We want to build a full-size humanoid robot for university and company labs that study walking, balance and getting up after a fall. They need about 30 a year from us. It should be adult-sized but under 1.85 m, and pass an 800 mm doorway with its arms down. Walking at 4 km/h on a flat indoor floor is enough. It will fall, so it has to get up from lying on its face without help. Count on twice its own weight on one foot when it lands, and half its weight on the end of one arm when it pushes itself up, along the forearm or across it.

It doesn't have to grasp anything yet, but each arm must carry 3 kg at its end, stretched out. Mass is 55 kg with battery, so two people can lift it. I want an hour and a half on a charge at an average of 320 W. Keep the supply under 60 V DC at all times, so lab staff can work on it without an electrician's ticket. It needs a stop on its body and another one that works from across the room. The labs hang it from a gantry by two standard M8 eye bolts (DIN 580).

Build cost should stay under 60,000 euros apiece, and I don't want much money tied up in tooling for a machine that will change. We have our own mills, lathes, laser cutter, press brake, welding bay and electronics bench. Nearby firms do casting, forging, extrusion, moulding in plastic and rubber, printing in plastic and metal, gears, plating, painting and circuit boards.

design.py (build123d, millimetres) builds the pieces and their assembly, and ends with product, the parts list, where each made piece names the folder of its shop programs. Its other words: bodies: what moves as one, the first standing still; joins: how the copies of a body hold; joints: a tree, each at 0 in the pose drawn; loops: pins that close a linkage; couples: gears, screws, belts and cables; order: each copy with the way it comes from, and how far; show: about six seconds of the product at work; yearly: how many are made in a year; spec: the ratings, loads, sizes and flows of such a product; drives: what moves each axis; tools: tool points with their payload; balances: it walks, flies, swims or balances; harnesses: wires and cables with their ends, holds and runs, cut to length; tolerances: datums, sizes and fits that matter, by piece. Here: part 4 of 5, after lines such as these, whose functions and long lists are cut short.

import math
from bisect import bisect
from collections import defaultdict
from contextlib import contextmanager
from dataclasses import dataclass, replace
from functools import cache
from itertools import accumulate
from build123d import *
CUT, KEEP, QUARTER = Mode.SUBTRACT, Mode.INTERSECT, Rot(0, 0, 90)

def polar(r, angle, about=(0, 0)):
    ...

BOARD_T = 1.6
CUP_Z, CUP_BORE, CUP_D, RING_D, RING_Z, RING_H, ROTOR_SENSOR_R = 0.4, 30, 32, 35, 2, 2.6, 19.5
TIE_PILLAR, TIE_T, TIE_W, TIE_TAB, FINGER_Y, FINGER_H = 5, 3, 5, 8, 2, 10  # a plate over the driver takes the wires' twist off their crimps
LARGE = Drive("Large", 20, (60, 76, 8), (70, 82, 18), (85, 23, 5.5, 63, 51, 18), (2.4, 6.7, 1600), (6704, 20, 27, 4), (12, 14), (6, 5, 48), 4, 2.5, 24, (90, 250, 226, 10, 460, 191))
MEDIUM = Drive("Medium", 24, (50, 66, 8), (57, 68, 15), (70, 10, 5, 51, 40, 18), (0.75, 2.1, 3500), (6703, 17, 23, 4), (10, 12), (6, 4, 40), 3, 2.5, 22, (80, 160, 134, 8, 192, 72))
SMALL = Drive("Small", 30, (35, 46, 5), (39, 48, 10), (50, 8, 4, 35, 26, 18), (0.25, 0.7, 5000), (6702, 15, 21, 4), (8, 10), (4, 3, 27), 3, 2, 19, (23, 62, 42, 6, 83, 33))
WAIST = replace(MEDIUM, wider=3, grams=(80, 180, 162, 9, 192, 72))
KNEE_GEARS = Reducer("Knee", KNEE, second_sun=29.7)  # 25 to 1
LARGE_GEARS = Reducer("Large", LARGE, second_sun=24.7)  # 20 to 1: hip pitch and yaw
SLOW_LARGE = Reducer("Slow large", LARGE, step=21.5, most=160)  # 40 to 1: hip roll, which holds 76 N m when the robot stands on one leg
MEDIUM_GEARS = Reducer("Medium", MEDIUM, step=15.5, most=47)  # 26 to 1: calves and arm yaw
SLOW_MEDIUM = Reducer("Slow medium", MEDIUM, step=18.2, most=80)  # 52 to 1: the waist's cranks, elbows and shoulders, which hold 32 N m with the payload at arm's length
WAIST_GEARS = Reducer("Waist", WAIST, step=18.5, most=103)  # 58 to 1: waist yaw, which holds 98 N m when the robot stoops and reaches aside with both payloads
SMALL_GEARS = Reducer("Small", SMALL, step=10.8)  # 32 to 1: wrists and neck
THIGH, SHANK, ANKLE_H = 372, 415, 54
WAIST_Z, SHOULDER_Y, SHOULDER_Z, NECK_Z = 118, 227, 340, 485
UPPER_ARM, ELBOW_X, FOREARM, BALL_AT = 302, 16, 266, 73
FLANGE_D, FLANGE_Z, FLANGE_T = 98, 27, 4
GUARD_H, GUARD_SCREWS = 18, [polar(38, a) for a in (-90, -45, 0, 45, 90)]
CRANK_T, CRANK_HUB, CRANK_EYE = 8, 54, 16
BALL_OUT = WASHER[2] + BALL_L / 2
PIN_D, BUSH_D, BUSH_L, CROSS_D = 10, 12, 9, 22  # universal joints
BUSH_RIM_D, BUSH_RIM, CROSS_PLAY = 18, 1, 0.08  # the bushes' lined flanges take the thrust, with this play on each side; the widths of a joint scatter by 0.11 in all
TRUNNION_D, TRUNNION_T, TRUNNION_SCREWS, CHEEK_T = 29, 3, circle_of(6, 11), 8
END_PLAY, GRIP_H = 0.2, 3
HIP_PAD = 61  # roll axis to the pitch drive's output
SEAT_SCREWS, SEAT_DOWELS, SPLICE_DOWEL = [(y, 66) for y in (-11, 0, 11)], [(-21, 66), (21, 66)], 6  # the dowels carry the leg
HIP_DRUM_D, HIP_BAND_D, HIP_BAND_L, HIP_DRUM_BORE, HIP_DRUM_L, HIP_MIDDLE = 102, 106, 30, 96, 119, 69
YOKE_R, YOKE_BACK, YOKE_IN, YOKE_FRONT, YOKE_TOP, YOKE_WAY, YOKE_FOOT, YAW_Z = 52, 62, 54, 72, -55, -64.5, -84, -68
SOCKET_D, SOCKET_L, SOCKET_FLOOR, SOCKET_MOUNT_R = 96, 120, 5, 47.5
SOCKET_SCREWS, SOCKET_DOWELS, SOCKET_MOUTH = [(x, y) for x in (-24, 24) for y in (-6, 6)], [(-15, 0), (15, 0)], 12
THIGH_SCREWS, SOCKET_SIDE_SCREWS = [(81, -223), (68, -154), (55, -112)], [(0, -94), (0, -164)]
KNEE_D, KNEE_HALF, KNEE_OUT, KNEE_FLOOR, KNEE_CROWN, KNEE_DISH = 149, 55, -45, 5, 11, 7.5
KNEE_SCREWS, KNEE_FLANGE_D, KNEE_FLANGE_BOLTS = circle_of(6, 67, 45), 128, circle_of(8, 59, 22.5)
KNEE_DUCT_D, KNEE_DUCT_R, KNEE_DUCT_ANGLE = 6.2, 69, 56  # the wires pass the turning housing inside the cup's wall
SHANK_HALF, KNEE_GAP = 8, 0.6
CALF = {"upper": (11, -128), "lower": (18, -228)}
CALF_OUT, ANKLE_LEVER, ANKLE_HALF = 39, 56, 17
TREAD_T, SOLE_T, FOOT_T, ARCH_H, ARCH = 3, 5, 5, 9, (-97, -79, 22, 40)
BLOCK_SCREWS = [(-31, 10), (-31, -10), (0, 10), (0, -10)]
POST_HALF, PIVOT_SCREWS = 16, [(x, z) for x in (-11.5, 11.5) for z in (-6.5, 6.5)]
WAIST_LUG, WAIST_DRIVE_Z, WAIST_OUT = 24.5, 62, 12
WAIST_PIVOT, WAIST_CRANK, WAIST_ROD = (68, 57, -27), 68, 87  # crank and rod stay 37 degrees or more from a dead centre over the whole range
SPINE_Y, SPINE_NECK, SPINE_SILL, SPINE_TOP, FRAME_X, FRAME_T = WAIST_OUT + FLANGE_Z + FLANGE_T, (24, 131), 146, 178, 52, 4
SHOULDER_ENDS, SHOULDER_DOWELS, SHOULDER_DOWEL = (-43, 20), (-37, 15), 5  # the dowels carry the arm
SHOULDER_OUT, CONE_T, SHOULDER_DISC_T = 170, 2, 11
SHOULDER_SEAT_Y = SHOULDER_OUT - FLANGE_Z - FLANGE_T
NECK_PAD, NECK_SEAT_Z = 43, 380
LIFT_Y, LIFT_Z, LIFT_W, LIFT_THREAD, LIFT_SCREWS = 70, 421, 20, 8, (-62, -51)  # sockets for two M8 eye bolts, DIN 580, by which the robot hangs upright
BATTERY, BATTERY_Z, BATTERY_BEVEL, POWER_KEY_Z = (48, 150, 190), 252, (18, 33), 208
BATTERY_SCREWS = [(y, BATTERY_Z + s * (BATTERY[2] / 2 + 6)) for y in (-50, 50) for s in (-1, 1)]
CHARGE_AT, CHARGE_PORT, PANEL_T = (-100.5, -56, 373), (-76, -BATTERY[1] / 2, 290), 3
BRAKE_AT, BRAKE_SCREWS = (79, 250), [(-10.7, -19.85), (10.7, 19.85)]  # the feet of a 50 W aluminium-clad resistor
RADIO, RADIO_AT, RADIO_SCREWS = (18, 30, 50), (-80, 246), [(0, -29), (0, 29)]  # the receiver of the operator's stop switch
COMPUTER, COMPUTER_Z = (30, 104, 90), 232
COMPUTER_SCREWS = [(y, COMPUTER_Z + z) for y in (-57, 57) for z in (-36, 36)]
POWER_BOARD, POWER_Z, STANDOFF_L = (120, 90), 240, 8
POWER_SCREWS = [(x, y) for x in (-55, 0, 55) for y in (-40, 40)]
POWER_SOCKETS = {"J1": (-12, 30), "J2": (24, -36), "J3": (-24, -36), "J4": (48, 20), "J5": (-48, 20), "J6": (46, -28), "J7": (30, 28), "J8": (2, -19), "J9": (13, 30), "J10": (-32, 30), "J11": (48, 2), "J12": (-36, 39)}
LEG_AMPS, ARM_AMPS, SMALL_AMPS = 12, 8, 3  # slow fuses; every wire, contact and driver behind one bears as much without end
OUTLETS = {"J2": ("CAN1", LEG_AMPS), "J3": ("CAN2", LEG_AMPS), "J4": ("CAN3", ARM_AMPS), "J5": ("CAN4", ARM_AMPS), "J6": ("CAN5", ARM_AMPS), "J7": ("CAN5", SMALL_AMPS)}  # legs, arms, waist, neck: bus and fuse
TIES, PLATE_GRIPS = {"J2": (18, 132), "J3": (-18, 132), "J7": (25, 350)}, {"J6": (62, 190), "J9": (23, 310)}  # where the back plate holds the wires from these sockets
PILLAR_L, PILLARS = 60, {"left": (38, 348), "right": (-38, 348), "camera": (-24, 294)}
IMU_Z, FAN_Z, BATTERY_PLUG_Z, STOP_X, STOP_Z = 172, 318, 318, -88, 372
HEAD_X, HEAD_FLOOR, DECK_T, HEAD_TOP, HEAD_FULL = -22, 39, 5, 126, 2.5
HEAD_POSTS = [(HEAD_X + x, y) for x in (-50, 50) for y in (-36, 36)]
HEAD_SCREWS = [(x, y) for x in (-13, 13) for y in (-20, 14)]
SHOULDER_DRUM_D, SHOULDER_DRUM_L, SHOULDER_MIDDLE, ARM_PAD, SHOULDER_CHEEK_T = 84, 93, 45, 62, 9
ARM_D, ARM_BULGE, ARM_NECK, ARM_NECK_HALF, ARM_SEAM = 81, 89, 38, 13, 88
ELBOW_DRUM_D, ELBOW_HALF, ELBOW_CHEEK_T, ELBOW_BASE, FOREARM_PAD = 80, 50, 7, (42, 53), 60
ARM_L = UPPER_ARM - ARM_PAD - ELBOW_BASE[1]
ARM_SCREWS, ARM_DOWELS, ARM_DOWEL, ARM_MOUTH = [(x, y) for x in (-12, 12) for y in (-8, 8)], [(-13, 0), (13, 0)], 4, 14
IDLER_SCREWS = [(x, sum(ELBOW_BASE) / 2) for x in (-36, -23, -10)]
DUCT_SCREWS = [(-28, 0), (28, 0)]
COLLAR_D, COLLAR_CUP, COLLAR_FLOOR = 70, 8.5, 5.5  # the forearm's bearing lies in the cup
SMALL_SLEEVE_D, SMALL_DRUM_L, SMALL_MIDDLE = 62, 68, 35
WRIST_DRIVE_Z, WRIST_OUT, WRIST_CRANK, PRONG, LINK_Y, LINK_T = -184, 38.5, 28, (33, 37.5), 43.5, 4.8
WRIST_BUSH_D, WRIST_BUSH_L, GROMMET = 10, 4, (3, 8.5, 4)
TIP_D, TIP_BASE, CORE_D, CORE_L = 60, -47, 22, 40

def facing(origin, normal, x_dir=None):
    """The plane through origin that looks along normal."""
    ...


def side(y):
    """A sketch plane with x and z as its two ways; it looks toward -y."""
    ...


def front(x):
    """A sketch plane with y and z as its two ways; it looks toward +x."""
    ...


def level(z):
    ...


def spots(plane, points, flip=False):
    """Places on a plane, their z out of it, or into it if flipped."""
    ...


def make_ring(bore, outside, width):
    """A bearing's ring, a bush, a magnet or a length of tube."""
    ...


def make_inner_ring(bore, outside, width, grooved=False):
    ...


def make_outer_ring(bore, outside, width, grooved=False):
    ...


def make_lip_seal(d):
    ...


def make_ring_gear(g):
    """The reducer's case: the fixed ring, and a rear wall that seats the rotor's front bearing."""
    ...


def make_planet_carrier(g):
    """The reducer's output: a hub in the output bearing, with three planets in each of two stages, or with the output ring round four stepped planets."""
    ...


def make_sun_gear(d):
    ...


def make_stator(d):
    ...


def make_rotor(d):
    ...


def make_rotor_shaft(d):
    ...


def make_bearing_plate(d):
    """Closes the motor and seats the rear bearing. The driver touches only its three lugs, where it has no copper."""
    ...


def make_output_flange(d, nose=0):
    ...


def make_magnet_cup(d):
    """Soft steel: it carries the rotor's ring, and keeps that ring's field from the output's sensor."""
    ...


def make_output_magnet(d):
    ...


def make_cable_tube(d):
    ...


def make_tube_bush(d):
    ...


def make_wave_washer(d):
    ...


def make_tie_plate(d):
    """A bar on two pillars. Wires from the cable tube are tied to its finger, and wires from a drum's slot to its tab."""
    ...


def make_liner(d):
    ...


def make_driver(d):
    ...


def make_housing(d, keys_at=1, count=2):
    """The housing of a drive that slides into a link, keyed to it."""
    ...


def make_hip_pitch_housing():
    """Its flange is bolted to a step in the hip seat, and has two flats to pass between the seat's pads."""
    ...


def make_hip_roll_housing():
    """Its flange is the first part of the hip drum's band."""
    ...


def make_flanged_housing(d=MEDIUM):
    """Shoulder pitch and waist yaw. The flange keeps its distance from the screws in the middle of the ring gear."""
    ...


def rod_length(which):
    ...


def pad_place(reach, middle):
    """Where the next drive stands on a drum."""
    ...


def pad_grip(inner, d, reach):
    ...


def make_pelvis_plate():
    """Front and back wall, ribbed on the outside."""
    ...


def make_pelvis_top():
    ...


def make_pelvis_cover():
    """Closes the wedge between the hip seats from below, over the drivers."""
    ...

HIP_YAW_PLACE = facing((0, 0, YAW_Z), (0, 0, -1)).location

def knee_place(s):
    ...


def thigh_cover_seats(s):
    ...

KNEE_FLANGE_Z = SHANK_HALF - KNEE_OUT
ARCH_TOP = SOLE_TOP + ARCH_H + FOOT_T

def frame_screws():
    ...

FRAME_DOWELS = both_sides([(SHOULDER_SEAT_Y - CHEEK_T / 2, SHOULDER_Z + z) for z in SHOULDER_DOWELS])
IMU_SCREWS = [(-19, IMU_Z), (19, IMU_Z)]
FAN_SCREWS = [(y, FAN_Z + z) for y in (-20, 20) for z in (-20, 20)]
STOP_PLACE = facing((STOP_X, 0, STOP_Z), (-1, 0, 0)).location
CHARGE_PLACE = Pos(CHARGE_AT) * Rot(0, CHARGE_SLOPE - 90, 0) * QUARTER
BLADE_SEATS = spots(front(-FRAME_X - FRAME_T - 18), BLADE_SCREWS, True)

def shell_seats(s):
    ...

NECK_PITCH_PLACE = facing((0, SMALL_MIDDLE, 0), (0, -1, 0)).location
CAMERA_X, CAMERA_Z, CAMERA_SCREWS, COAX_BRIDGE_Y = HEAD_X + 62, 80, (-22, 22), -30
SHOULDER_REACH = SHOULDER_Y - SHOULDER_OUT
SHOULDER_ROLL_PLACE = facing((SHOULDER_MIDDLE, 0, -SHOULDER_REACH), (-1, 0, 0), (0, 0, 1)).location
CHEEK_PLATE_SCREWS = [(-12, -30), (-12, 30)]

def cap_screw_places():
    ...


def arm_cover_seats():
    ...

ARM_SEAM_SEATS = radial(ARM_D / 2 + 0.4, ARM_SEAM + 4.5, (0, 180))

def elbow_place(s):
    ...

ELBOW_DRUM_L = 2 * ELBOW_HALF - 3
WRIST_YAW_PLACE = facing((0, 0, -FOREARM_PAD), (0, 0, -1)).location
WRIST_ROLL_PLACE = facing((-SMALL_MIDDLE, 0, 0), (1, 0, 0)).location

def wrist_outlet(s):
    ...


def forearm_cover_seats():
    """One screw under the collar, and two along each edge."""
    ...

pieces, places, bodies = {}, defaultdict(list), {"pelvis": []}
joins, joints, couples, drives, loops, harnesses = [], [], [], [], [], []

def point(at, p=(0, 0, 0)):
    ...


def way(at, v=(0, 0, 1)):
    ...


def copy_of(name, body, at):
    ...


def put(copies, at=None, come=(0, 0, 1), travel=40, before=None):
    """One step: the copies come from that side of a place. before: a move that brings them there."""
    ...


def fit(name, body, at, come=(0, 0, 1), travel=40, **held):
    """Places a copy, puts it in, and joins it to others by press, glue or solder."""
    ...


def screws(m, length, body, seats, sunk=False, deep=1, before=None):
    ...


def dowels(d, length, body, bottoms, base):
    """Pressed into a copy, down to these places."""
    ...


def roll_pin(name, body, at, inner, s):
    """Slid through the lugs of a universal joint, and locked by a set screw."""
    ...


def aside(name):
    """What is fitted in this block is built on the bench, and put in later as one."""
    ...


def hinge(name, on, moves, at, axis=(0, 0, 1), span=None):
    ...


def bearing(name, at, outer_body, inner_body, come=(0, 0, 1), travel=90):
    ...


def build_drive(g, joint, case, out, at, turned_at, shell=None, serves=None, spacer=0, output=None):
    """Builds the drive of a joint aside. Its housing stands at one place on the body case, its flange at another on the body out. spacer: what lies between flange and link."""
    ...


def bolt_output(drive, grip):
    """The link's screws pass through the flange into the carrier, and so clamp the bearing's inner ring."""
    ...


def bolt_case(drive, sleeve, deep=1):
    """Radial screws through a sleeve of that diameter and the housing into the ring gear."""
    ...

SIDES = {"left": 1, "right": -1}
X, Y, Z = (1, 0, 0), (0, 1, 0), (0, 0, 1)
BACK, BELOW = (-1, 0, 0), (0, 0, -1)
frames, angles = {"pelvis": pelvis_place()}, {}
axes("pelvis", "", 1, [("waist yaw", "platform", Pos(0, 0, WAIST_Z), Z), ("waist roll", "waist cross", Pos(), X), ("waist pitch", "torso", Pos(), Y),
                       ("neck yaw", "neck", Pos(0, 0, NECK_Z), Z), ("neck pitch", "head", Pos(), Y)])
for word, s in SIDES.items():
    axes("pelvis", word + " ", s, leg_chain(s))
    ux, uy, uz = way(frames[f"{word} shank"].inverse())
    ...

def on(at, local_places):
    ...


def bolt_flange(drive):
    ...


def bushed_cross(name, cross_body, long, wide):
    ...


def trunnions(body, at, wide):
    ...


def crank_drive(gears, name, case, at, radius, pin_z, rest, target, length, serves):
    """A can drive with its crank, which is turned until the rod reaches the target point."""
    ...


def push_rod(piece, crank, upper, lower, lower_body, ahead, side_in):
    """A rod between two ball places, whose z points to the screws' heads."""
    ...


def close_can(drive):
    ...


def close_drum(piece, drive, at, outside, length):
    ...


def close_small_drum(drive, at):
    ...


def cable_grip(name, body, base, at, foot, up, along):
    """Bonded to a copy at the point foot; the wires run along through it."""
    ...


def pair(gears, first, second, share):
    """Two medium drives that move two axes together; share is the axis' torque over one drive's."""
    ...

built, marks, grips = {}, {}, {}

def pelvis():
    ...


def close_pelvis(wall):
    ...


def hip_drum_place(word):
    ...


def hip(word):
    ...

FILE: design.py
def foot(word):
    body, at = f"{word} foot", frames[f"{word} foot"]
    cross = bushed_cross("Ankle", f"{word} ankle cross", CROSS_D / 2, ANKLE_HALF)
    with aside(body) as group:
        plate = fit("Foot plate", body, at)
        fit("Ankle block", body, at)
        screws(5, 12, body, on(at, spots(level(ARCH_TOP - FOOT_T), BLOCK_SCREWS, True)), sunk=True)
        fit("Tread", body, at * Pos(0, 0, -ANKLE_H), BELOW, glue=fit("Sole", body, at, BELOW, glue=plate))
        for out in (1, -1):
            seat = at * facing((-ANKLE_LEVER, out * POST_HALF, 0), (0, out, 0)).location
            fit("Rod pivot", body, seat)
            screws(3, 10, body, on(seat, spots(level(2), PIVOT_SCREWS)))
        put([cross], at)
        roll_pin("Ankle pin", body, at, CROSS_D / 2 + CROSS_PLAY, 1)
    return group


def calf(word, s):
    """Two drives, one from each side, move the ankle through cranks and rods."""
    body, at = f"{word} shank", frames[f"{word} shank"]
    pitch, roll, rod_y = f"{word} ankle pitch", f"{word} ankle roll", CALF_OUT - BALL_OUT
    for which, out, serves in (("upper", s, pair(MEDIUM_GEARS, pitch, roll, 2)), ("lower", -s, pair(MEDIUM_GEARS, roll, pitch, 2 * rod_y / ANKLE_LEVER))):
        x, z = CALF[which]
        heel = frames[f"{word} foot"] * facing((-ANKLE_LEVER, out * rod_y, 0), (0, out, 0)).location
        name = f"{word} {which} crank"
        drive = built[name] = crank_drive(MEDIUM_GEARS, name, body, at * facing((x, out * CALF_OUT, z), (0, -out, 0)).location, ANKLE_LEVER, BALL_OUT, 180, point(heel), rod_length(which), serves)
        put([drive.group], drive.at, BELOW, 100)
        bolt_flange(drive)
        fit("Ankle crank", name, drive.flange, BELOW)
        marks[f"{word} calf open"] = bolt_output(drive, CRANK_T / 2)
        push_rod("Long rod" if which == "upper" else "Short rod", drive, drive.flange * Pos(ANKLE_LEVER, 0, BALL_OUT), heel, f"{word} foot", way(at, X), -1)
    for which in CALF:
        drive = built[f"{word} {which} crank"]
        close_can(drive)
        fit("Crank guard", body, drive.at, BELOW)
        screws(3, 22, body, on(drive.at, spots(level(4 - GUARD_H), GUARD_SCREWS, True)))


def knee_cover(body, at, out, length):
    seat = at * facing((0, out * KNEE_HALF, 0), (0, out, 0), X if out < 0 else Z).location
    fit("Knee cover", body, seat, travel=15)
    screws(4, length, body, on(seat, spots(level(1), KNEE_SCREWS)), deep=12)


def leg(word, s):
    thigh, shank = f"{word} thigh", f"{word} shank"
    upper, lower = frames[thigh], frames[shank]
    knee = built[f"{word} knee"] = build_drive(KNEE_GEARS, f"{word} knee", shank, thigh, lower * knee_place(s), upper * Pos(0, 0, -THIGH) * knee_place(s), "Knee housing")
    with aside(shank) as lower_leg:
        fit("Shank", shank, lower)
        put([knee.group], knee.at, Z, 70)
        screws(4, 16, shank, on(knee.at, spots(level(KNEE_FLANGE_Z + FLANGE_T), KNEE_FLANGE_BOLTS)))
        put([foot(word)], lower, BELOW)
        trunnions(shank, lower * Pos(0, 0, -SHANK), ANKLE_HALF + CROSS_PLAY)
        calf(word, s)
        marks[f"{word} knee drum"] = fit("Knee drum", shank, lower * facing((0, s * SHANK_HALF, 0), (0, s, 0), BELOW).location, travel=60)
        knee_cover(shank, lower, s, 55)
    with aside(thigh) as group:
        marks[thigh] = fit(f"{word.title()} thigh frame", thigh, upper)
        dowels(SPLICE_DOWEL, 14, thigh, on(upper, spots(level(YAW_Z - SOCKET_L - 10), SOCKET_DOWELS)), marks[thigh])
        fit("Thigh socket", thigh, upper * HIP_YAW_PLACE, BELOW, 100)
        screws(5, 16, thigh, on(upper * HIP_YAW_PLACE, spots(level(SOCKET_L - SOCKET_FLOOR), SOCKET_SCREWS, True)))
        put([lower_leg], knee.at, Z, 70)
        bolt_output(knee, KNEE_FLOOR)
        cable_grip(f"{word} knee", thigh, marks[thigh], upper, (22, s * (KNEE_OUT - KNEE_FLOOR), -THIGH), (0, -s, 0), BACK)
    put([group], upper, BELOW, 90)
    marks[f"{word} thigh open"] = bolt_case(built[f"{word} hip yaw"], 2 * SOCKET_MOUNT_R, deep=25)
    knee_cover(thigh, upper * Pos(0, 0, -THIGH), -s, 10)
    for half, out in SIDES.items():
        fit(f"{half.title()} thigh cover", thigh, upper, (0, out, 0), 55)
        seats = on(upper, thigh_cover_seats(out))
        screws(3, 8, thigh, seats[:len(THIGH_SCREWS)], deep=50)
        screws(3, 5, thigh, seats[len(THIGH_SCREWS):], deep=12)


def frame_wall(s):
    """The outer face of the frame's front or back wall."""
    return frames["torso"] * facing((s * (FRAME_X + FRAME_T), 0, 0), (s, 0, 0), (0, s, 0)).location


def pin_shoulder_seats(wall, words):
    bottoms = on(wall, spots(level(-12), FRAME_DOWELS))
    for word, two in zip(words, (bottoms[:2], bottoms[2:])):
        dowels(SHOULDER_DOWEL, 12, "torso", two, marks[f"{word} shoulder seat"])


def waist_and_torso():
    base, at = frames["platform"], frames["torso"]
    fit("Waist platform", "platform", base)
    bolt_output(built["waist yaw"], 5.5)
    put([bushed_cross("Waist", "waist cross", WAIST_LUG, SPINE_Y - CROSS_PLAY)], base)
    roll_pin("Waist pin", "platform", base, WAIST_LUG + CROSS_PLAY, -1)
    x, y, z = WAIST_PIVOT
    for (word, s), serves in zip(SIDES.items(), (pair(SLOW_MEDIUM, "waist pitch", "waist roll", 2), pair(SLOW_MEDIUM, "waist roll", "waist pitch", 2 * y / x))):
        name, pivot = f"{word} waist crank", base * facing((x, s * y, z), (0, s, 0)).location
        seat = at * facing((0, s * WAIST_OUT, WAIST_DRIVE_Z), (0, s, 0), BELOW).location
        drive = built[name] = crank_drive(SLOW_MEDIUM, name, "torso", seat, WAIST_CRANK, y - WAIST_OUT, -88 * s, point(pivot), WAIST_ROD, serves)
        with aside(f"{word} spine") as group:
            plate = fit("Spine plate", "torso", at * facing((0, s * SPINE_Y, 0), (0, s, 0), (-s, 0, 0)).location)
            cable_grip(f"{word} spine", "torso", plate, at, (10, s * (SPINE_Y + CHEEK_T / 2), SPINE_SILL), Z, (0, -1, 0))
            put([drive.group], seat, BELOW, 100)
            bolt_flange(drive)
            fit("Waist crank", name, drive.flange, BELOW)
            bolt_output(drive, CRANK_T / 2)
        put([group], at, Z, 60)
        push_rod("Waist rod", drive, drive.flange * Pos(WAIST_CRANK, 0, y - WAIST_OUT), pivot, "platform", way(at, X), 1)
    trunnions("torso", at, SPINE_Y)

    back = frame_wall(-1)
    inside = back * Pos(0, 0, -FRAME_T) * Rot(0, 180, 0)
    with aside("frame") as group:
        plate = fit("Back plate", "torso", back * Pos(0, 0, -FRAME_T))
        for ref, (y, z) in PLATE_GRIPS.items():
            cable_grip(ref, "torso", plate, at, (-FRAME_X, y, z), X, Z if z > POWER_Z else BELOW)
        for word, s in SIDES.items():
            marks[f"{word} shoulder seat"] = fit("Shoulder seat", "torso", at * facing((0, s * SHOULDER_SEAT_Y, SHOULDER_Z), (0, s, 0), (-s, 0, 0)).location)
            fit("Lifting bar", "torso", at * Pos(0, s * LIFT_Y, LIFT_Z), X)
        fit("Neck seat", "torso", at * NECK_SEAT_PLACE, X)
        pin_shoulder_seats(back, ("right", "left"))
        screws(4, 10, "torso", on(back, spots(Plane.XY, [p for p in frame_screws() if p[1] > SPINE_TOP])), sunk=True)
        for which, place in PILLARS.items():
            marks[f"{which} pillar"] = fit("Tie pillar", "torso", inside * Pos(*place))
        put([copy_of("Standoff", "torso", inside * Pos(u, POWER_Z + v)) for u, v in POWER_SCREWS], inside)
        board = frames["power board"] = inside * Pos(0, POWER_Z, STANDOFF_L)
        fit("Power board", "torso", board)
        screws(3, 6, "torso", on(board, spots(level(BOARD_T), POWER_SCREWS)))
        fit("Inertial unit", "torso", inside * Pos(0, IMU_Z))
        screws(3, 6, "torso", on(inside, spots(level(3), IMU_SCREWS)))
        fit("Brake resistor", "torso", inside * Pos(*BRAKE_AT))
        screws(3, 6, "torso", on(inside * Pos(*BRAKE_AT), spots(level(2.5), BRAKE_SCREWS)))
        fit("Stop receiver", "torso", inside * Pos(*RADIO_AT))
        screws(3, 6, "torso", on(inside * Pos(*RADIO_AT), spots(level(2.5), RADIO_SCREWS)))
    put([group], back)
    screws(4, 10, "torso", on(back, spots(Plane.XY, [p for p in frame_screws() if p[1] < SPINE_TOP])), sunk=True)
    fit("Battery", "torso", back * Pos(0, BATTERY_Z))
    marks["frame open"] = screws(4, 8, "torso", on(back, spots(level(4), BATTERY_SCREWS)))


def close_torso():
    wall = frame_wall(1)
    fit("Front plate", "torso", wall * Pos(0, 0, -FRAME_T))
    pin_shoulder_seats(wall, ("left", "right"))
    screws(4, 10, "torso", on(wall, spots(Plane.XY, frame_screws())), sunk=True)
    fit("Computer", "torso", wall * Pos(0, COMPUTER_Z))
    screws(3, 6, "torso", on(wall, spots(level(3), COMPUTER_SCREWS)))
    fit("Fan", "torso", wall * Pos(0, FAN_Z))
    marks["torso open"] = screws(3, 14, "torso", on(wall, spots(level(10), FAN_SCREWS)))
    for word in SIDES:
        close_can(built[f"{word} waist crank"])
    at = frames["torso"]
    fit("Chest shell", "torso", at, X, 110)
    with aside("back") as group:
        fit("Back shell", "torso", at)
        fit("Stop button", "torso", at * STOP_PLACE, travel=60)
        fit("Stop button nut", "torso", at * STOP_PLACE * Pos(0, 0, -3) * Rot(180, 0, 0), travel=100)
        fit("Charge socket", "torso", at * CHARGE_PLACE * Pos(0, 0, -PANEL_T), BELOW, 100)
        fit("Charge socket nut", "torso", at * CHARGE_PLACE)
        marks["back open"] = fit("Charge cap", "torso", at * CHARGE_PLACE * Pos(0, 0, 2.5))
    put([group], at, BACK, 110)
    screws(3, 22, "torso", on(at, BLADE_SEATS))
    screws(4, 8, "torso", on(at, shell_seats(1) + shell_seats(-1)))


NECK_SEAT_PLACE = facing((0, 0, NECK_Z - NECK_PAD), BELOW).location


def neck_and_head():
    at = frames["head"]
    drum = frames["neck sleeve"] = frames["neck"] * facing((0, SMALL_MIDDLE, 0), (0, -1, 0), Z).location
    yaw = built["neck yaw"] = build_drive(SMALL_GEARS, "neck yaw", "torso", "neck", frames["torso"] * NECK_SEAT_PLACE * QUARTER, drum * pad_place(NECK_PAD, SMALL_MIDDLE))
    put([yaw.group], yaw.at, BELOW, 60)
    bolt_case(yaw, SMALL_SLEEVE_D)
    fit("Neck drum", "neck", drum, X)
    bolt_output(yaw, pad_grip(SMALL, SMALL, NECK_PAD))
    pitch = built["neck pitch"] = build_drive(SMALL_GEARS, "neck pitch", "neck", "head", drum * QUARTER, at * NECK_PITCH_PLACE)
    put([pitch.group], drum, BELOW, 60)
    marks["neck open"] = bolt_case(pitch, SMALL_SLEEVE_D)
    close_small_drum(pitch, drum)
    posts = on(at, spots(level(HEAD_FLOOR + DECK_T), HEAD_POSTS, True))
    with aside("crown") as top:
        crown = fit("Head crown", "head", at)
        for post in posts:
            fit("Insert", "head", post, travel=8, press=crown)  # knurled, and melted in
    with aside("head") as group:
        fit("Head bracket", "head", at)
        fit("Head floor", "head", at)
        screws(3, 8, "head", on(at, spots(level(HEAD_FLOOR + DECK_T), HEAD_SCREWS)))
        fit("Head ring", "head", at, Z, 70)
        fit("Camera", "head", at * facing((CAMERA_X, 0, CAMERA_Z), X).location)
        marks["head open"] = screws(3, 8, "head", on(at, spots(front(CAMERA_X - 4), [(y, CAMERA_Z) for y in CAMERA_SCREWS], True)), before=[70 * c for c in way(at)])
        put([top], at, Z, 90)
        screws(3, 10, "head", [p * Pos(0, 0, DECK_T) for p in posts], deep=60)
    put([group], at, Y, 70)
    bolt_output(pitch, 5)


def shoulder(word, s):
    bracket, body, arm = (f"{word} {link}" for link in ("shoulder", "shoulder drum", "upper arm"))
    inward = facing((0, -s * SHOULDER_REACH, 0), (0, -s, 0)).location
    pitch = built[f"{word} shoulder pitch"] = build_drive(SLOW_MEDIUM, f"{word} shoulder pitch", "torso", bracket, frames["torso"] * Pos(0, s * SHOULDER_Y, SHOULDER_Z) * inward, frames[bracket] * inward, "Flanged housing", spacer=CONE_T)
    put([pitch.group], pitch.at, BELOW)
    bolt_flange(pitch)
    fit("Shoulder cone", bracket, pitch.flange, BELOW)
    angle = fit("Shoulder bracket", bracket, pitch.flange, BELOW)
    cable_grip(bracket, bracket, angle, pitch.flange, (SHOULDER_MIDDLE + SHOULDER_CHEEK_T - 2 * GRIP_H, 0, -32), X, BELOW)
    bolt_output(pitch, CONE_T + SHOULDER_DISC_T - 4.5)
    drum = frames[f"{word} shoulder sleeve"] = frames[body] * facing((SHOULDER_MIDDLE, 0, 0), BACK, Z).location
    roll = built[f"{word} shoulder roll"] = build_drive(SLOW_MEDIUM, f"{word} shoulder roll", body, bracket, drum * QUARTER, pitch.flange * SHOULDER_ROLL_PLACE)
    yaw = built[f"{word} arm yaw"] = build_drive(MEDIUM_GEARS, f"{word} arm yaw", arm, body, frames[arm] * facing((0, 0, -ARM_PAD), BELOW).location, drum * pad_place(ARM_PAD, SHOULDER_MIDDLE), "Arm housing", spacer=10)
    with aside(body) as group:
        fit("Shoulder drum", body, drum)
        fit("Arm collar", body, yaw.flange)
        put([yaw.group], yaw.at)
        bolt_output(yaw, pad_grip(MEDIUM, MEDIUM, ARM_PAD))
        put([roll.group], drum, BELOW, 80)
        bolt_case(roll, SHOULDER_DRUM_D)
    put([group], drum, Z, 100)
    marks[f"{word} shoulder open"] = bolt_output(roll, 4.5)
    seat = roll.flange * Pos(0, 0, -SHOULDER_CHEEK_T) * Rot(180, 0, 0)
    fit("Cheek plate", bracket, seat)
    screws(3, 8, bracket, on(seat, spots(level(2), CHEEK_PLATE_SCREWS)))
    with aside(f"{word} shoulder cap") as group:
        cap = fit("Shoulder cap", body, drum * Pos(0, 0, SHOULDER_DRUM_L))
        for place in on(drum, cap_screw_places()):
            fit("Insert", body, place * Pos(0, 0, (MEDIUM.case - SHOULDER_DRUM_D) / 2 - 0.2), travel=8, press=cap)  # knurled, and melted in
    put([group], drum)
    screws(3, 10, body, on(drum, cap_screw_places()), sunk=True)


def elbow(word, s):
    arm, body, yaw = f"{word} upper arm", f"{word} elbow drum", built[f"{word} arm yaw"]
    at = frames[f"{word} elbow yoke"] = frames[arm] * Pos(ELBOW_X, 0, -UPPER_ARM)
    sleeve = fit("Upper arm", arm, yaw.at, travel=70)
    bolt_case(yaw, ARM_D)
    dowels(ARM_DOWEL, 10, arm, on(yaw.at, spots(level(ARM_L - 6), ARM_DOWELS)), sleeve)
    fit("Arm cover", arm, yaw.at, travel=110)
    screws(2.5, 6, arm, on(yaw.at, arm_cover_seats()))
    screws(2.5, 5, arm, on(yaw.at, ARM_SEAM_SEATS), sunk=True)
    fork = fit(f"{word.title()} elbow yoke", arm, at, BELOW)
    cable_grip(f"{word} elbow", arm, fork, at, (-ELBOW_X, s * 34, ELBOW_BASE[1]), Z, (0, s, 0))
    screws(4, 16, arm, on(at, spots(level(ELBOW_BASE[0] + 4.5), [(x - ELBOW_X, y) for x, y in ARM_SCREWS], True)))
    drum = frames[f"{word} elbow sleeve"] = frames[body] * facing((0, s * ELBOW_HALF, 0), (0, -s, 0), Z).location
    bend = built[f"{word} elbow"] = build_drive(SLOW_MEDIUM, f"{word} elbow", body, arm, drum * QUARTER, at * elbow_place(s))
    twist = built[f"{word} wrist yaw"] = build_drive(SMALL_GEARS, f"{word} wrist yaw", f"{word} forearm", body, frames[f"{word} forearm"] * WRIST_YAW_PLACE, drum * pad_place(FOREARM_PAD, ELBOW_HALF),
                                                     "Wrist housing", spacer=COLLAR_CUP + COLLAR_FLOOR, output="Wrist output flange")
    with aside(body) as group:
        fit("Elbow drum", body, drum)
        collar = fit("Forearm collar", body, twist.flange)
        outer, inner = bearing("Medium output bearing", twist.at * Pos(0, 0, -MEDIUM.bearing[2]), body, twist.case, travel=15)
        put([twist.group], twist.at)
        joins.extend([[outer, collar, "glue"], [inner, twist.housing, "glue"]])  # cured with the drive bolted on, so the two bearings don't strain each other
        bolt_output(twist, pad_grip(MEDIUM, SMALL, FOREARM_PAD))
        put([bend.group], drum, BELOW, 80)
        bolt_case(bend, ELBOW_DRUM_D)
    put([group], drum, Z, 110)
    marks[f"{word} elbow open"] = bolt_output(bend, 4)
    lid = close_drum("Elbow lid", bend, drum, ELBOW_DRUM_D, ELBOW_DRUM_L)
    outer, inner = bearing(f"Bearing {LARGE.ball[0]}", drum * Pos(0, 0, 2 * ELBOW_HALF + 1), arm, body, travel=15)
    fit(f"{word.title()} elbow cheek", arm, at, (0, -s, 0), 15, press=outer)
    joins.append([inner, lid, "press"])
    screws(4, 12, arm, on(at, spots(side(-s * (ELBOW_HALF + 4)), IDLER_SCREWS, s < 0)))
    seat = drum * Pos(0, 0, ELBOW_DRUM_L + 12)
    fit("Elbow cap", body, seat)
    screws(3, 10, body, on(seat, spots(level(3), [(-5, 0), (5, 0)])))
    fit(f"{word.title()} elbow duct", arm, at, (0, s, 0), 55)
    screws(3, 8, arm, on(at, spots(side(s * (ELBOW_HALF + ELBOW_CHEEK_T + 2)), DUCT_SCREWS, s > 0)))


def wrist(word, s):
    arm, gimbal, hand, crank, link = (f"{word} {part}" for part in ("forearm", "gimbal", "hand", "wrist crank", "wrist link"))
    at, outward = frames[arm], (0, s, 0)
    seat = at * facing((0, s * WRIST_OUT, WRIST_DRIVE_Z), (0, -s, 0), BACK).location
    eyes = [at * facing((-WRIST_CRANK, s * LINK_Y, z), outward, BELOW).location for z in (WRIST_DRIVE_Z, -FOREARM)]
    pivots = [at * facing((0, out * PRONG[0], -FOREARM), (0, out, 0)).location for out in (1, -1)]
    hinge(crank, arm, crank, seat)
    hinge(link, crank, link, eyes[0])
    loops.append({"between": [link, gimbal], "at": point(eyes[1]), "axis": way(eyes[1])})
    pitch = built[f"{word} wrist pitch"] = build_drive(SMALL_GEARS, crank, arm, crank, seat, seat, serves={"joint": f"{word} wrist pitch"})
    with aside(arm) as group:
        frame = fit("Forearm frame", arm, at * Rot(0, 0, 90 - 90 * s))
        for pivot in pivots:
            fit("Wrist bush", arm, pivot, travel=10, press=frame)
        outlet = at * Rot(0, 0, 90 - 90 * s) * wrist_outlet(s)
        grips[arm] = {"by": fit("Wrist grommet", arm, outlet, travel=10, glue=frame), "at": point(outlet, (0, 0, GROMMET[2] / 2)), "along": way(outlet)}
        put([pitch.group], seat, BELOW, 60)
        bolt_case(pitch, SMALL_SLEEVE_D)
    put([group], at, BELOW, 60)
    bolt_case(built[f"{word} wrist yaw"], SMALL_SLEEVE_D)
    drum = frames[gimbal] * facing((-SMALL_MIDDLE, 0, 0), X, outward).location
    roll = built[f"{word} wrist roll"] = build_drive(SMALL_GEARS, f"{word} wrist roll", gimbal, hand, frames[gimbal] * facing((-SMALL_MIDDLE, 0, 0), X, BELOW).location, frames[hand] * WRIST_ROLL_PLACE)
    with aside(gimbal) as group:
        fit("Wrist gimbal", gimbal, drum)
        put([roll.group], drum, BELOW, 60)
        bolt_case(roll, SMALL_SLEEVE_D)
    put([group], at, BELOW, 60)
    for pivot in pivots:
        marks[f"{word} wrist open"] = fit("Pivot screw", gimbal, pivot * Pos(0, 0, -END_PLAY), travel=12)
    close_small_drum(roll, drum)
    for turn in (0, 180):
        fit("Forearm cover", arm, at * Rot(0, 0, turn), X)
        for m, seats in zip((3, 2.5), forearm_cover_seats()):
            screws(m, 6, arm, on(at * Rot(0, 0, turn), seats), deep=20)
    fit("Wrist crank", crank, seat, BELOW)
    bolt_output(pitch, 1.9)
    with aside(link) as group:
        bar = fit("Wrist link", link, eyes[0] * Pos(0, 0, END_PLAY / 2))
        for eye in eyes:
            fit("Wrist bush", link, eye * Pos(0, 0, END_PLAY / 2), travel=8, press=bar)
    put([group], eyes[0])
    for eye, owner in zip(eyes, (crank, gimbal)):
        fit("Pivot screw", owner, eye, travel=12)
    tip = frames[hand]
    with aside(hand) as group:
        fit("Wrist bracket", hand, tip)
        core = fit("Tip core", hand, tip * Pos(0, 0, TIP_BASE), BELOW)
        screws(6, 16, hand, [tip * Pos(0, 0, TIP_BASE + 5)], sunk=True)
        marks[hand] = fit("Ball tip", hand, tip * Pos(0, 0, -BALL_AT), BELOW, 50, glue=core)
    put([group], tip, BACK, 60)
    bolt_output(roll, 3)


pelvis_back = pelvis()
waist_and_torso()
neck_and_head()
for word, s in SIDES.items():
    shoulder(word, s)
    elbow(word, s)
    wrist(word, s)
close_torso()
for word, s in SIDES.items():
    hip(word)
    leg(word, s)
close_pelvis(pelvis_back)


# ---------------------------------------------------------------- wiring
# Pack rail: switched on by its own key, the battery gives 51.8 V (58.8 V full), 6 A in walking and 25 A at most, over an XT60 plug to the power board's 25 A fuse.
#   The pack, not the drives' sum, sets the robot's power: the computer shares these 1.3 kW out. It is charged in place, with 5 A through the socket in the back.
# Drive rail: behind two switches in series, each held on by its own loop through the stop button and the receiver of the operator's wireless stop.
#   A stop, a silent computer or a brake resistor that is on too long latches both off, until the computer is told to arm them anew.
#   From 59.25 V a chopper burns what a full pack can't take in the brake resistor, which has a slow 4 A fuse.
#   Six fused outlets feed six chains: waist yaw and left leg, right leg, each arm, waist pair, neck. The elbow's driver has a fuse and a smaller socket for the wrist's thinner wires.
#   Four fine-stranded wires (supply, return, CAN pair) run from driver to driver through the hollow joints, laid without twist in the middle of each range.
#   They are held on both sides of every joint, so no twist reaches a crimp. Without a jacket they bear 1,700 degrees a metre; the hip pitch asks 1,300 at its ends.
#   The amps of the wires are lasting ones; the slow fuses pass twice their rating for the second that a peak of torque lasts.
# Each motor's three leads are soldered into its own driver, which reads its rotor and output magnets. There are no brakes.
# 12 V rail: 3 A from the power board's converter, ahead of the switches, for computer and fan. The computer feeds and reads the inertial unit (5 V) and the camera (coax).
GAUGE = {LEG_AMPS: 16, ARM_AMPS: 18, SMALL_AMPS: 22}
CONTACT = {"amps": 13, "mm2": 1.35}  # Micro-Fit+
FREE_LENGTHS = {"battery": [120], "computer": [120], "stop button": [70, 120], "stop receiver": [80], "brake resistor": [100], "charge": [150], "fan": [125], "inertial unit": [135],
                "left waist crank": [80, 135, 65], "right waist crank": [170, 100, 120, 65], "waist yaw": [100, 278, 37], "left hip pitch": [112], "right hip pitch": [100, 283, 92],
                "neck yaw": [100, 140], "neck pitch": [34, 105, 37], "camera": [90, 195, 115, 70], "hip roll": [40, 135, 55], "hip yaw": [55, 175, 125, 40], "knee": [125, 133, 54, 115, 40],
                "upper crank": [95, 145, 37], "lower crank": [48, 160, 37], "shoulder pitch": [125], "shoulder roll": [115, 210, 105, 37], "arm yaw": [48, 127, 37], "wrist yaw": [50, 110, 35],
                "elbow": [145, 172, 37], "wrist pitch": [85], "wrist roll": [36, 125, 55]}
torso, hips = frames["torso"], frames["pelvis"]
fuses = {ref: amps for ref, (_, amps) in OUTLETS.items()}


def trail(at, *points, s=1):
    return [point(at, (x, s * y, z)) for x, y, z in points]


def plug_end(d, small=False):
    return d.z_board + BOARD_T + (9.8 if small or d is SMALL else 16.5)


def through_bore(drive, ref, beside=0):
    """From a driver's plug over to the tie plate's finger, and down the cable tube to the output."""
    d, s = drive.size, 1 if ref == "J1" else -1
    r, top = s * d.plug_r, max(plug_end(d), d.z_ties + FINGER_H - 2)
    return [*trail(drive.at, (0.87 * r, 0, top + 6), (r / 2, 0, top + 9), (0.13 * r + beside, 0, top + 5)), finger_tie(drive, s, beside), *trail(drive.at, (beside, 0, d.z_stack), (beside, 0, 3))]


def finger_tie(drive, s, beside=0):
    return tie(drive.ties, drive.at, (beside, 0, drive.size.z_ties + FINGER_H - 3.5), (0, 0, s))


def tab_tie(drive, s, beside=0):
    d = drive.size
    return tie(drive.ties, drive.at, (beside, d.board_places[0][1] + TIE_TAB - 3, d.z_ties + TIE_T + FINGER_Y), (0, s, 0))


def over_tab(drive, ref, beside=0, small=False):
    """From a driver's plug over to the tie plate's tab, which points to the drum's slot."""
    d, s = drive.size, 1 if ref == "J1" else -1
    r, top, bar = s * d.plug_r, plug_end(d, small), d.board_places[0][1]
    return [*trail(drive.at, (0.9 * r, 1.5, top + 6), (0.55 * r, 0.3 * bar, top + 7), (0.15 * r + beside, 0.65 * bar, d.z_ties + FINGER_H)), tab_tie(drive, -s, beside)]


def harness(name, after, start, end, route, cover=None, **contents):
    """One run; a dict on the route is a hold."""
    holds, lengths = {}, iter(FREE_LENGTHS.get(name) or FREE_LENGTHS[name.split(" ", 1)[1]])
    via = ["a", next(lengths)]
    for stop in route:
        if isinstance(stop, dict):
            holds[f"h{len(holds) + 1}"] = stop
        via += [f"h{len(holds)}", next(lengths)] if isinstance(stop, dict) else [stop]
    harnesses.append({"name": name, "after": after, "ends": {"a": start, "b": end}, "holds": holds, "runs": [{"via": [*via, "b"], "cover": cover} if cover else [*via, "b"]], **contents})


def tie(copy, at, p, along):
    return {"tie": copy, "at": point(at, p), "along": way(at, along)}


def bridge(ref, along):
    return tie("Back plate-1", torso, (2 - FRAME_X, *TIES[ref]), along)


def dab(copy, at, p, along):
    """A bead of silicone in a notch."""
    return {"by": "glue", "on": copy, "after": copy, "at": point(at, p), "along": way(at, along)}


def power_socket(ref):
    return {"board": "Power board-1", "ref": ref, "keyed": "numbered sleeve"}


def over_socket(ref, height=26):
    y, z = POWER_SOCKETS[ref]
    return trail(torso, (STANDOFF_L - FRAME_X + height, y, POWER_Z + z))


def bus(source, name, after, amps, route, **later):
    """Supply and CAN from an outlet of the power board, or from the driver before, to a drive. later: the step at which end a or b is plugged."""
    drive, before = built[name], built.get(source)
    nets = ["BRANCH>VBUS" if "elbow" in source else "VBUS", "GND", "CANH", "CANL"] if before else [f"V{source}>VBUS", "GND", *(f"{OUTLETS[source][0]}{k}>CAN{k}" for k in "HL")]
    fuse = fuses[name] = SMALL_AMPS if drive.size is SMALL else fuses[source]
    sizes = [f"AWG{gauge} {colour} flex PTFE" for gauge, colour in ((GAUGE[fuse], "brown"), (GAUGE[fuse], "black"), (26, "grey"), (26, "blue"))]
    keyed = lambda joint: "the fused outlet is of another series" if "elbow" in joint else "both sockets of a driver are wired alike"
    start = {"board": before.driver, "ref": "J2", "keyed": keyed(source)} if before else power_socket(source)
    end = {"board": drive.driver, "ref": "J1", "keyed": keyed(name), "fitted_in_place": True}
    for plug in (start, end):
        plug.update(CONTACT if fuse > SMALL_AMPS else {})
    for which, step in later.items():
        {"a": start, "b": end}[which].update(after=step, fitted_in_place=True)
    harness(name, after, start, end, route, "braid" if "wrist roll" in name else "twisted", wires=[[net, f"a.{k + 1}", f"b.{k + 1}", size, amps if k < 2 else 0.05] for k, (net, size) in enumerate(zip(nets, sizes))])


def past_drive(drum, inner, reach, middle):
    """From a drum's pad along its slot to the end of the drive inside."""
    r, end = inner.case / 2, inner.z_board
    return trail(drum, (3 - reach, 0, middle + 0.5), (-r - 6, 0, (middle + end) / 2 + 2), (-r, 0, end + 8.5))


def down_the_waist(ref, s):
    return [*over_socket(ref), *trail(torso, (-16, 24, 190), (-32, 24, 160), s=s), bridge(ref, BELOW),
            *trail(torso, (-44, 8, 100), (-35, 5, 62), (-31, 8, 25), (-20, 18, 0), s=s), *trail(frames["platform"], (-13, 12, -18), (-3, 4, -26), (0, 2, -38), (1.4 * s, 1.4, -70), (2 * s, 0, -100), s=s)]


def wire_leg(word, s):
    pitch, roll, yaw, knee, upper, lower = (f"{word} {joint}" for joint in ("hip pitch", "hip roll", "hip yaw", "knee", "upper crank", "lower crank"))
    drum, yoke, thigh, shank = hip_drum_place(word), *(frames[f"{word} {link}"] for link in ("yoke", "thigh", "shank"))
    bus(pitch, roll, marks[f"{word} hip open"], 10, [*through_bore(built[pitch], "J2"), *past_drive(drum, LARGE, HIP_PAD, HIP_MIDDLE), *over_tab(built[roll], "J1", 2.1)[::-1]])
    bus(roll, yaw, marks[f"{word} hip open"], 9, [*over_tab(built[roll], "J2", -2.1), *trail(built[roll].at, (-8, 41, 94), (-11, 31, 105), (-4, 10, 110), (0, 0, 123)),
                                                     *trail(yoke, (64, 0, -1), (70, 0, -10), (67, 0, -24), (63, 0, -40), (58, 0, -54), (46, 0, -61)),
                                                     grips[f"{word} yoke"], *trail(yoke, (10, 0, -60), (2, 0, -64)), *through_bore(built[yaw], "J1")[::-1]], b=marks[f"{word} yoke open"])
    x, z = polar(KNEE_DUCT_R, KNEE_DUCT_ANGLE, (0, -THIGH))
    bus(yaw, knee, marks[f"{word} calf open"], 9, [*trail(thigh, (3, -26, -170), (12, -33, -173), (21, -41, -178), (31, -35, -193), (44, -18, -220), s=s),
                                                   tie(marks[f"{word} thigh"], thigh, (54, -s * 14, -246), BELOW) | {"after": marks[f"{word} thigh open"]},
                                                    *trail(thigh, (55, -16, -275), (50, -16, -298), (42, -17, -310), (x, -23, z), (x, -34, z), (x, -44, z), s=s),
                                                    *trail(thigh, (35, -50, -320), (34, -52.5, -331), s=s), dab(marks[f"{word} thigh"], thigh, (40, -s * 52.2, -343), (0.5, 0, -0.87)) | {"after": marks[f"{word} thigh open"]},
                                                    *trail(thigh, (45, -54, -355), (45, -55, -365), (38, -55, -371), s=s),
                                                    grips[f"{word} knee"], *trail(thigh, (9, -54, -372), (2, -50, -372), s=s), *through_bore(built[knee], "J1")[::-1]], a=marks[f"{word} thigh open"])
    bus(knee, upper, marks[f"{word} calf open"], 6, [*trail(shank, (-23, 49, -3), (-19, 53, -20), (-4, 50, -55), s=s), dab(marks[f"{word} knee drum"], shank, (0, s * 48.6, 1 - KNEE_D / 2), BELOW),
                                                     *trail(shank, (0, 51, -90), (6, 52, -112), (10, 49, -125), s=s), *through_bore(built[upper], "J1")[::-1]])
    bus(upper, lower, marks[f"{word} calf open"], 3, [*trail(shank, (-10, -46, -131), (-4, -49, -142), (-1, -48, -154), s=s), dab(built[upper].housing, shank, (-4, -s * 45.2, -165), (-0.38, 0, -0.92)) | {"after": marks[f"{word} calf open"]},
                                                      *trail(shank, (-5, -49, -179), (4, -51, -194), (13, -52, -214), (17, -49, -225), s=s),
                                                      *through_bore(built[lower], "J1")[::-1]])

def wire_arm(word, s, ref):
    pitch, roll, yaw, bend, twist, nod, tilt = (f"{word} {joint}" for joint in ("shoulder pitch", "shoulder roll", "arm yaw", "elbow", "wrist yaw", "wrist pitch", "wrist roll"))
    bracket, yoke, forearm = built[pitch].flange, frames[f"{word} elbow yoke"], frames[f"{word} forearm"]
    shoulder_open, elbow_open, wrist_open = (marks[f"{word} {joint} open"] for joint in ("shoulder", "elbow", "wrist"))
    bus(ref, pitch, shoulder_open, 7, [*over_socket(ref), *trail(torso, (-4, 52, 280), (14, 64, 320), (21, 80, 338), s=s)])
    pillar = tie(marks[f"{word} pillar"], torso * Pos(0, *PILLARS[word]), (0, 0, -5.5), (0, s, 0))
    bus(pitch, roll, shoulder_open, 6, [*trail(torso, (-22, 60, 337), (-22, 30, 335), (-11, 17, 338), (-1, 26, 342), s=s), pillar, *through_bore(built[pitch], "J2")[-2:],
                                          *trail(bracket, (1, 0, -4), (8, 0, -9.5), (28, 0, -10), (43, 0, -12), (50, 0, -20)), grips[f"{word} shoulder"],
                                          *trail(bracket, (51, 0, -48), (47, 0, -56)), *through_bore(built[roll], "J1")[::-1]])
    for inner, outer, sleeve, reach, middle, after, amps in ((roll, yaw, "shoulder", ARM_PAD, SHOULDER_MIDDLE, shoulder_open, 5), (bend, twist, "elbow", FOREARM_PAD, ELBOW_HALF, elbow_open, 2.5)):
        drum = frames[f"{word} {sleeve} sleeve"]
        bus(inner, outer, after, amps, [*over_tab(built[inner], "J2", small=inner == bend), *past_drive(drum, MEDIUM, reach, middle)[:0:-1],
                                        *trail(built[outer].at, (0, 0, -10)), *through_bore(built[outer], "J1")[::-1]])
    bus(yaw, bend, shoulder_open, 5, [*trail(built[yaw].at, (-20, 0, 92), (-8, 0, 112), (0, 0, 130), (0, 0, 176)), *trail(yoke, (-ELBOW_X, 4, 61), (-ELBOW_X, 14, 58), s=s),
                                     grips[f"{word} elbow"],
                                     *trail(yoke, (-ELBOW_X, 50, 59), (-ELBOW_X, 59, 57), (-ELBOW_X, 61.5, 48), (-12, 61, 34), (-4, 61, 11), (-1, 57, 2), s=s), *through_bore(built[bend], "J1")[::-1]], b=elbow_open)
    bus(twist, nod, wrist_open, 2, trail(forearm, (-15, -3, -130), (-8, -16, -148), (-8, -23, -163), (-12, -28, -175), (-15.5, -25, -182), s=s))
    bus(nod, tilt, wrist_open, 1, [*trail(forearm, (15, -25, -186), (10, -28, -194), (11, -23, -202), s=s), grips[f"{word} forearm"],
                                     *trail(forearm, (19, -22, -217), (29, -19, -228), (48, -10, -239), (57, -3, -254), (49, 0, -265), s=s), grips[f"{word} gimbal"] | {"along": way(built[tilt].at, BELOW)},
                                     *trail(built[tilt].at, (0, -2, 65), (4, -11, 60), (13, -11, 65), (18, -4, 67))])


def unit_socket(copy, by, p, out):
    return {"on": copy, "by": by, "at": point(torso, p), "out": way(torso, out), "row": way(torso, Z if out[1] else Y)}


def wire_torso():
    opened, wall = marks["torso open"], FRAME_X + FRAME_T
    pair_of = lambda nets, size, amps: [[net, f"a.{k + 1}", f"b.{k + 1}", f"{size} {'black' if net == 'GND' else 'red'} silicone", amps] for k, net in enumerate(nets)]
    harness("battery", marks["frame open"], unit_socket("Battery-1", "XT60", (-wall, 0, BATTERY_PLUG_Z), X), power_socket("J1"), trail(torso, (-10, -2, 317), (12, -6, 296), (4, -11, 274)), wires=pair_of(["GND", "PACK"], "AWG12", 25))
    signals = [f"CAN{k}{line}" for k in range(1, 6) for line in "HL"] + ["READY", "FIRST", "ARM", "ALIVE"]
    harness("computer", marks["frame open"], power_socket("J8"), unit_socket("Computer-1", "Micro-Fit 2x8", (wall, 0, 256), BACK), trail(torso, (-8, 2, 219), (10, 1, 236), (28, 0, 257)), "twisted",
            wires=pair_of(["+12V", "GND"], "AWG20", 2.5) + [[net, f"a.{k + 3}", f"b.{k + 3}", f"AWG28 {'blue' if k % 2 else 'white'} PTFE", 0.05] for k, net in enumerate(signals)])
    contacts = {str(k): point(torso, (STOP_X + 22, y, STOP_Z + z)) for k, (y, z) in enumerate(((-4, 3), (4, 3), (-4, -5), (4, -5)), 1)}
    harness("stop button", marks["frame open"], power_socket("J9"), unit_socket("Stop button-1", "spade 2.8", (STOP_X + 22, 0, STOP_Z), X) | {"pins": contacts},
            [*over_socket("J9", 18), *trail(torso, (-26, 17, 286), (-44, 23, 297)), grips["J9"], *trail(torso, (-42, 19, 323), (-20, 4, 326), (-10, 0, 345), (-22, 0, 366))],
            "twisted", wires=pair_of(["STOPA", "LINKA", "STOPB", "LINKB"], "AWG24", 0.01))
    harness("stop receiver", marks["frame open"], power_socket("J12"), unit_socket("Stop receiver-1", "JST PH 6", (12 - FRAME_X, RADIO_AT[0], RADIO_AT[1] + RADIO[2] / 2), Z),
            trail(torso, (-24, -38, 282), (-24, -55, 294), (-36, -76, 290)), "twisted", wires=pair_of(["RADIO", "GND", "LINKA", "SAFEA", "LINKB", "SAFEB"], "AWG24", 0.05))
    harness("brake resistor", marks["frame open"], unit_socket("Brake resistor-1", "lead", (8 - FRAME_X, BRAKE_AT[0], BRAKE_AT[1] - 25), BELOW) | {"pitch": 6}, power_socket("J11") | CONTACT,
            [*trail(torso, (-36, 79, 209), (-18, 74, 212), (-8, 60, 232)), *over_socket("J11", 28)], wires=pair_of(["VBRAKE", "BRAKE"], "AWG16", 3.3))
    harness("charge", marks["back open"], unit_socket("Charge socket-1", "solder", point(CHARGE_PLACE, (0, 0, -PANEL_T - 8.5)), way(CHARGE_PLACE, BELOW)) | {"pitch": 11}, unit_socket("Battery-1", "XT30", CHARGE_PORT, (0, -1, 0)),
            trail(torso, (-72, -66, 358), (-70, -108, 342), (-72, -110, 305)), wires=pair_of(["GND", "CHARGE"], "AWG18", 5))
    harness("fan", opened, unit_socket("Fan-1", "lead", (wall + 5, -25, FAN_Z), (0, -1, 0)), power_socket("J10"), trail(torso, (58, -38, 316), (44, -44, 310), (0, -38, 280), (-20, -33, 271)), wires=pair_of(["FAN", "GND"], "AWG26", 0.1))
    harness("inertial unit", marks["frame open"], unit_socket("Inertial unit-1", "JST GH 4", (12 - FRAME_X, 0, IMU_Z), X), unit_socket("Computer-1", "JST GH 4", (wall, -10, 202), BACK), trail(torso, (-10, -2, 166), (14, -6, 182), (36, -10, 203)),
            "twisted", wires=[[net, f"a.{k + 1}", f"b.{k + 1}", f"AWG28 {colour} PTFE", 0.1] for k, (net, colour) in enumerate((("+5V", "red"), ("GND", "black"), ("A", "white"), ("B", "blue")))])

    notch = lambda x, s: trail(torso, (x * 44, 96, 104), (x * 47, 99, 84), (x * 36, 99, 77), (x * 24, 100, 72), s=s)

    def into_can(word, x):
        s = SIDES[word]
        return [*notch(x, s)[:2], dab(built[f"{word} waist crank"].housing, torso, (x * 37, s * 96, 77), (-x * 0.92, 0, -0.38)) | {"after": opened}, *trail(torso, (x * 22, 99, 70), (x * 9, 100, 52), (x * 2, 97, 42), s=s)]

    bus("J6", "left waist crank", opened, 7, [*over_socket("J6"), *trail(torso, (-15, 58, 216), (-36, 66, 212)), grips["J6"], *trail(torso, (-46, 72, 150)), *into_can("left", -1)])
    bus("left waist crank", "right waist crank", opened, 4, [*trail(torso, (3, 97, 83), (12, 100, 76)), *notch(1, 1)[::-1], *trail(torso, (30, 88, 126), (14, 68, 145)), grips["left spine"],
                                                             *trail(torso, (10, 0, 153)), grips["right spine"],
                                                             *trail(torso, (14, -68, 145), (30, -88, 126)), *into_can("right", 1)])
    bus("J2", "waist yaw", marks["frame open"], 11, [*down_the_waist("J2", 1), *through_bore(built["waist yaw"], "J1", 2.1)[3::-1]])
    bus("waist yaw", "left hip pitch", marks["pelvis open"], 11, trail(hips, (-21, 0, -14), (-6, 2, -28), (22, 2, -28), (34, 4, -17), (30, 10, -7)))
    bus("J3", "right hip pitch", marks["frame open"], 11, [*down_the_waist("J3", -1), finger_tie(built["waist yaw"], 1, -2.1), *trail(hips, (-2, -1, -8), (3, -4, -20), (20, -4, -26), (34, -5, -17), (30, -10, -7))])

    drum = frames["neck sleeve"]
    bus("J7", "neck yaw", marks["neck open"], 2, [*over_socket("J7", 18), *trail(torso, (-26, 31, 290), (-44, 31, 322)), bridge("J7", Z),
                                                  *trail(torso, (-38, 28, 363), (0, 26, 352), (10, -2, 352), (3, -17, 366))])
    bus("neck yaw", "neck pitch", marks["neck open"], 1, [*through_bore(built["neck yaw"], "J2", -1.2), *past_drive(drum, SMALL, NECK_PAD, SMALL_MIDDLE), *over_tab(built["neck pitch"], "J1", 1.2)[::-1]])
    head = frames["head"]
    lens = {"on": "Camera-1", "by": "SMA", "at": point(head, (CAMERA_X, 0, CAMERA_Z - 4)), "out": way(head, BACK), "row": way(head, Y), "after": marks["head open"], "fitted_in_place": True}
    harness("camera", marks["neck open"], unit_socket("Computer-1", "SMA", (wall, -30, 262), BACK), lens,
            [*trail(torso, (22, -28, 258), (6, -23, 270)), tie(marks["camera pillar"], torso * Pos(0, *PILLARS["camera"]), (2, 4.6, 0), Z), *trail(torso, (2, -11, 335)),
             *trail(built["neck yaw"].at, (1.8, -1.6, 62), (1.6, -0.5, 30), (1.4, 0, 4)), *past_drive(drum * Pos(0, -1.6, 0), SMALL, NECK_PAD, SMALL_MIDDLE), tab_tie(built["neck pitch"], -1, -1.4),
             *trail(drum, (-8, -1, 65), (-1, 0, 71), (0, 0, 77)), *trail(head, (0, -52, 12), (0, -54, 38), (0, -46, 49)), tie("Head floor-1", head, (0, COAX_BRIDGE_Y, HEAD_FLOOR + DECK_T + 4.6), Y) | {"after": marks["head open"]},
             *trail(head, (0, -12, 53), (0, -2, 66), (12, 0, 76))], cables=[{"kind": "coax", "d": 1.13, "from": "a", "to": "b", "amps": 0.2}])


wire_torso()
for (word, s), ref in zip(SIDES.items(), ("J4", "J5")):
    wire_leg(word, s)
    wire_arm(word, s, ref)


def posture(trunk, left, right):
    wanted = trunk | {f"{word} {kind}": angle for word, limbs in zip(SIDES, (left, right)) for kind, angle in limbs.items()}
    return {name: round(wanted.get(name, angle) - angle, 1) for name, angle in angles.items()}


LIMBS = {"hip pitch": 25, "hip roll": 4, "hip yaw": 0, "knee": 20, "ankle pitch": 20, "ankle roll": 0,
         "shoulder pitch": 0, "shoulder roll": 85, "arm yaw": 70, "elbow": 20, "wrist yaw": 0, "wrist pitch": 0, "wrist roll": 0}
FEET_UP = ({}, *[{"hip pitch": 100, "hip roll": -5, "knee": 90}] * 2)
STRETCHED = ({"waist roll": 0, "waist pitch": -25, "neck pitch": -20}, LIMBS, LIMBS)


def stride(s):
    raised = LIMBS | {"hip pitch": 60, "hip roll": 15, "hip yaw": 20, "knee": 95, "ankle pitch": -15, "ankle roll": 10 * s,
                      "shoulder pitch": 25, "shoulder roll": 50, "arm yaw": 100, "elbow": 90, "wrist yaw": 60, "wrist pitch": 35, "wrist roll": 30}
    reaching = LIMBS | {"hip pitch": 15, "hip yaw": -15, "knee": 5, "ankle pitch": 35, "shoulder pitch": -25, "shoulder roll": 145, "elbow": 10, "wrist yaw": -40, "wrist pitch": -25, "wrist roll": -25}
    return {"waist yaw": 20 * s, "waist roll": -12 * s, "waist pitch": -18, "neck yaw": 40 * s, "neck pitch": 0}, *(raised, reaching)[::s]


SHOW = [(FEET_UP, 0.7), (STRETCHED, 1), (stride(1), 0.9), (stride(-1), 1.2), (STRETCHED, 0.8), (FEET_UP, 1), (({}, {}, {}), 0.8)]

if __name__ == "__main__":
    assembly = Compound(children=[
        *[at * make_pelvis_top() for at in places["Pelvis top"]],  # Pelvis top
        *[at * make_flanged_housing() for at in places["Flanged housing"]],  # Flanged housing
        *[at * make_flanged_housing(WAIST) for at in places["Waist housing"]],  # Waist housing
        *[at * make_cable_tube(WAIST) for at in places["Waist cable tube"]],  # Waist cable tube
        *[at * make_planet_carrier(WAIST_GEARS) for at in places["Waist planet carrier"]],  # Waist planet carrier
        *[at * make_ring_gear(WAIST_GEARS) for at in places["Waist ring gear"]],  # Waist ring gear
        *[at * make_sun_gear(WAIST) for at in places["Waist sun gear"]],  # Waist sun gear
        *[at * make_outer_ring(*MEDIUM.bearing) for at in places["Medium output bearing outer ring"]],  # Medium output bearing outer ring
        *[at * make_inner_ring(*MEDIUM.bearing) for at in places["Medium output bearing inner ring"]],  # Medium output bearing inner ring
        *[at * make_lip_seal(MEDIUM) for at in places["Medium lip seal"]],  # Medium lip seal
        *[at * make_planet_carrier(SLOW_MEDIUM) for at in places["Slow medium planet carrier"]],  # Slow medium planet carrier
        *[at * make_output_flange(MEDIUM) for at in places["Medium output flange"]],  # Medium output flange
        *[at * make_cable_tube(MEDIUM) for at in places["Medium cable tube"]],  # Medium cable tube
        *[at * make_tube_bush(MEDIUM) for at in places["Tube bush 12"]],  # Tube bush 12
        *[at * make_wave_washer(MEDIUM) for at in places["Wave washer 23"]],  # Wave washer 23
        *[at * make_tie_plate(MEDIUM) for at in places["Medium tie plate"]],  # Medium tie plate
        *[at * make_ring_gear(SLOW_MEDIUM) for at in places["Slow medium ring gear"]],  # Slow medium ring gear
        *[at * make_outer_ring(*MEDIUM.ball[1:], grooved=True) for at in places["Bearing 6703 outer ring"]],  # Bearing 6703 outer ring
        *[at * make_inner_ring(*MEDIUM.ball[1:], grooved=True) for at in places["Bearing 6703 inner ring"]],  # Bearing 6703 inner ring
        *[at * make_stator(MEDIUM) for at in places["Medium stator"]],  # Medium stator
        *[at * make_rotor_shaft(MEDIUM) for at in places["Medium rotor shaft"]],  # Medium rotor shaft
        *[at * make_sun_gear(MEDIUM) for at in places["Slow medium sun gear"]],  # Slow medium sun gear
        *[at * make_rotor(MEDIUM) for at in places["Medium rotor"]],  # Medium rotor
        *[at * make_bearing_plate(MEDIUM) for at in places["Medium bearing plate"]],  # Medium bearing plate
        *[at * make_magnet_cup(MEDIUM) for at in places["Magnet cup 17"]],  # Magnet cup 17
        *[at * make_ring(CUP_D, RING_D, RING_H) for at in places["Rotor magnet"]],  # Rotor magnet
        *[at * make_liner(MEDIUM) for at in places["Liner 12"]],  # Liner 12
        *[at * make_output_magnet(MEDIUM) for at in places["Output magnet 12"]],  # Output magnet 12
        *[at * make_driver(MEDIUM) for at in places["Medium driver"]],  # Medium driver
        *[at * make_driver(MEDIUM) for at in places["Elbow driver"]],  # Elbow driver
        *[at * make_pelvis_plate() for at in places["Pelvis plate"]],  # Pelvis plate
        *[at * make_pelvis_cover() for at in places["Pelvis cover"]],  # Pelvis cover
        *[at * make_housing(LARGE, SOCKET_MOUTH, 4) for at in places["Large housing"]],  # Large housing
        *[at * make_hip_pitch_housing() for at in places["Hip pitch housing"]],  # Hip pitch housing
        *[at * make_hip_roll_housing() for at in places["Hip roll housing"]],  # Hip roll housing
        *[at * make_outer_ring(*LARGE.bearing) for at in places["Large output bearing outer ring"]],  # Large output bearing outer ring
        *[at * make_inner_ring(*LARGE.bearing) for at in places["Large output bearing inner ring"]],  # Large output bearing inner ring
        *[at * make_lip_seal(LARGE) for at in places["Large lip seal"]],  # Large lip seal
        *[at * make_planet_carrier(LARGE_GEARS) for at in places["Large planet carrier"]],  # Large planet carrier
        *[at * make_planet_carrier(SLOW_LARGE) for at in places["Slow large planet carrier"]],  # Slow large planet carrier
        *[at * make_output_flange(LARGE) for at in places["Large output flange"]],  # Large output flange
        *[at * make_cable_tube(LARGE) for at in places["Large cable tube"]],  # Large cable tube
        *[at * make_tube_bush(LARGE) for at in places["Tube bush 14"]],  # Tube bush 14
        *[at * make_wave_washer(LARGE) for at in places["Wave washer 27"]],  # Wave washer 27
        *[at * make_tie_plate(LARGE) for at in places["Large tie plate"]],  # Large tie plate
        *[at * make_ring_gear(LARGE_GEARS) for at in places["Large ring gear"]],  # Large ring gear
        *[at * make_ring_gear(SLOW_LARGE) for at in places["Slow large ring gear"]],  # Slow large ring gear
        *[at * make_outer_ring(*LARGE.ball[1:], grooved=True) for at in places["Bearing 6704 outer ring"]],  # Bearing 6704 outer ring
        *[at * make_inner_ring(*LARGE.ball[1:], grooved=True) for at in places["Bearing 6704 inner ring"]],  # Bearing 6704 inner ring
        *[at * make_stator(LARGE) for at in places["Large stator"]],  # Large stator
        *[at * make_rotor_shaft(LARGE) for at in places["Large rotor shaft"]],  # Large rotor shaft
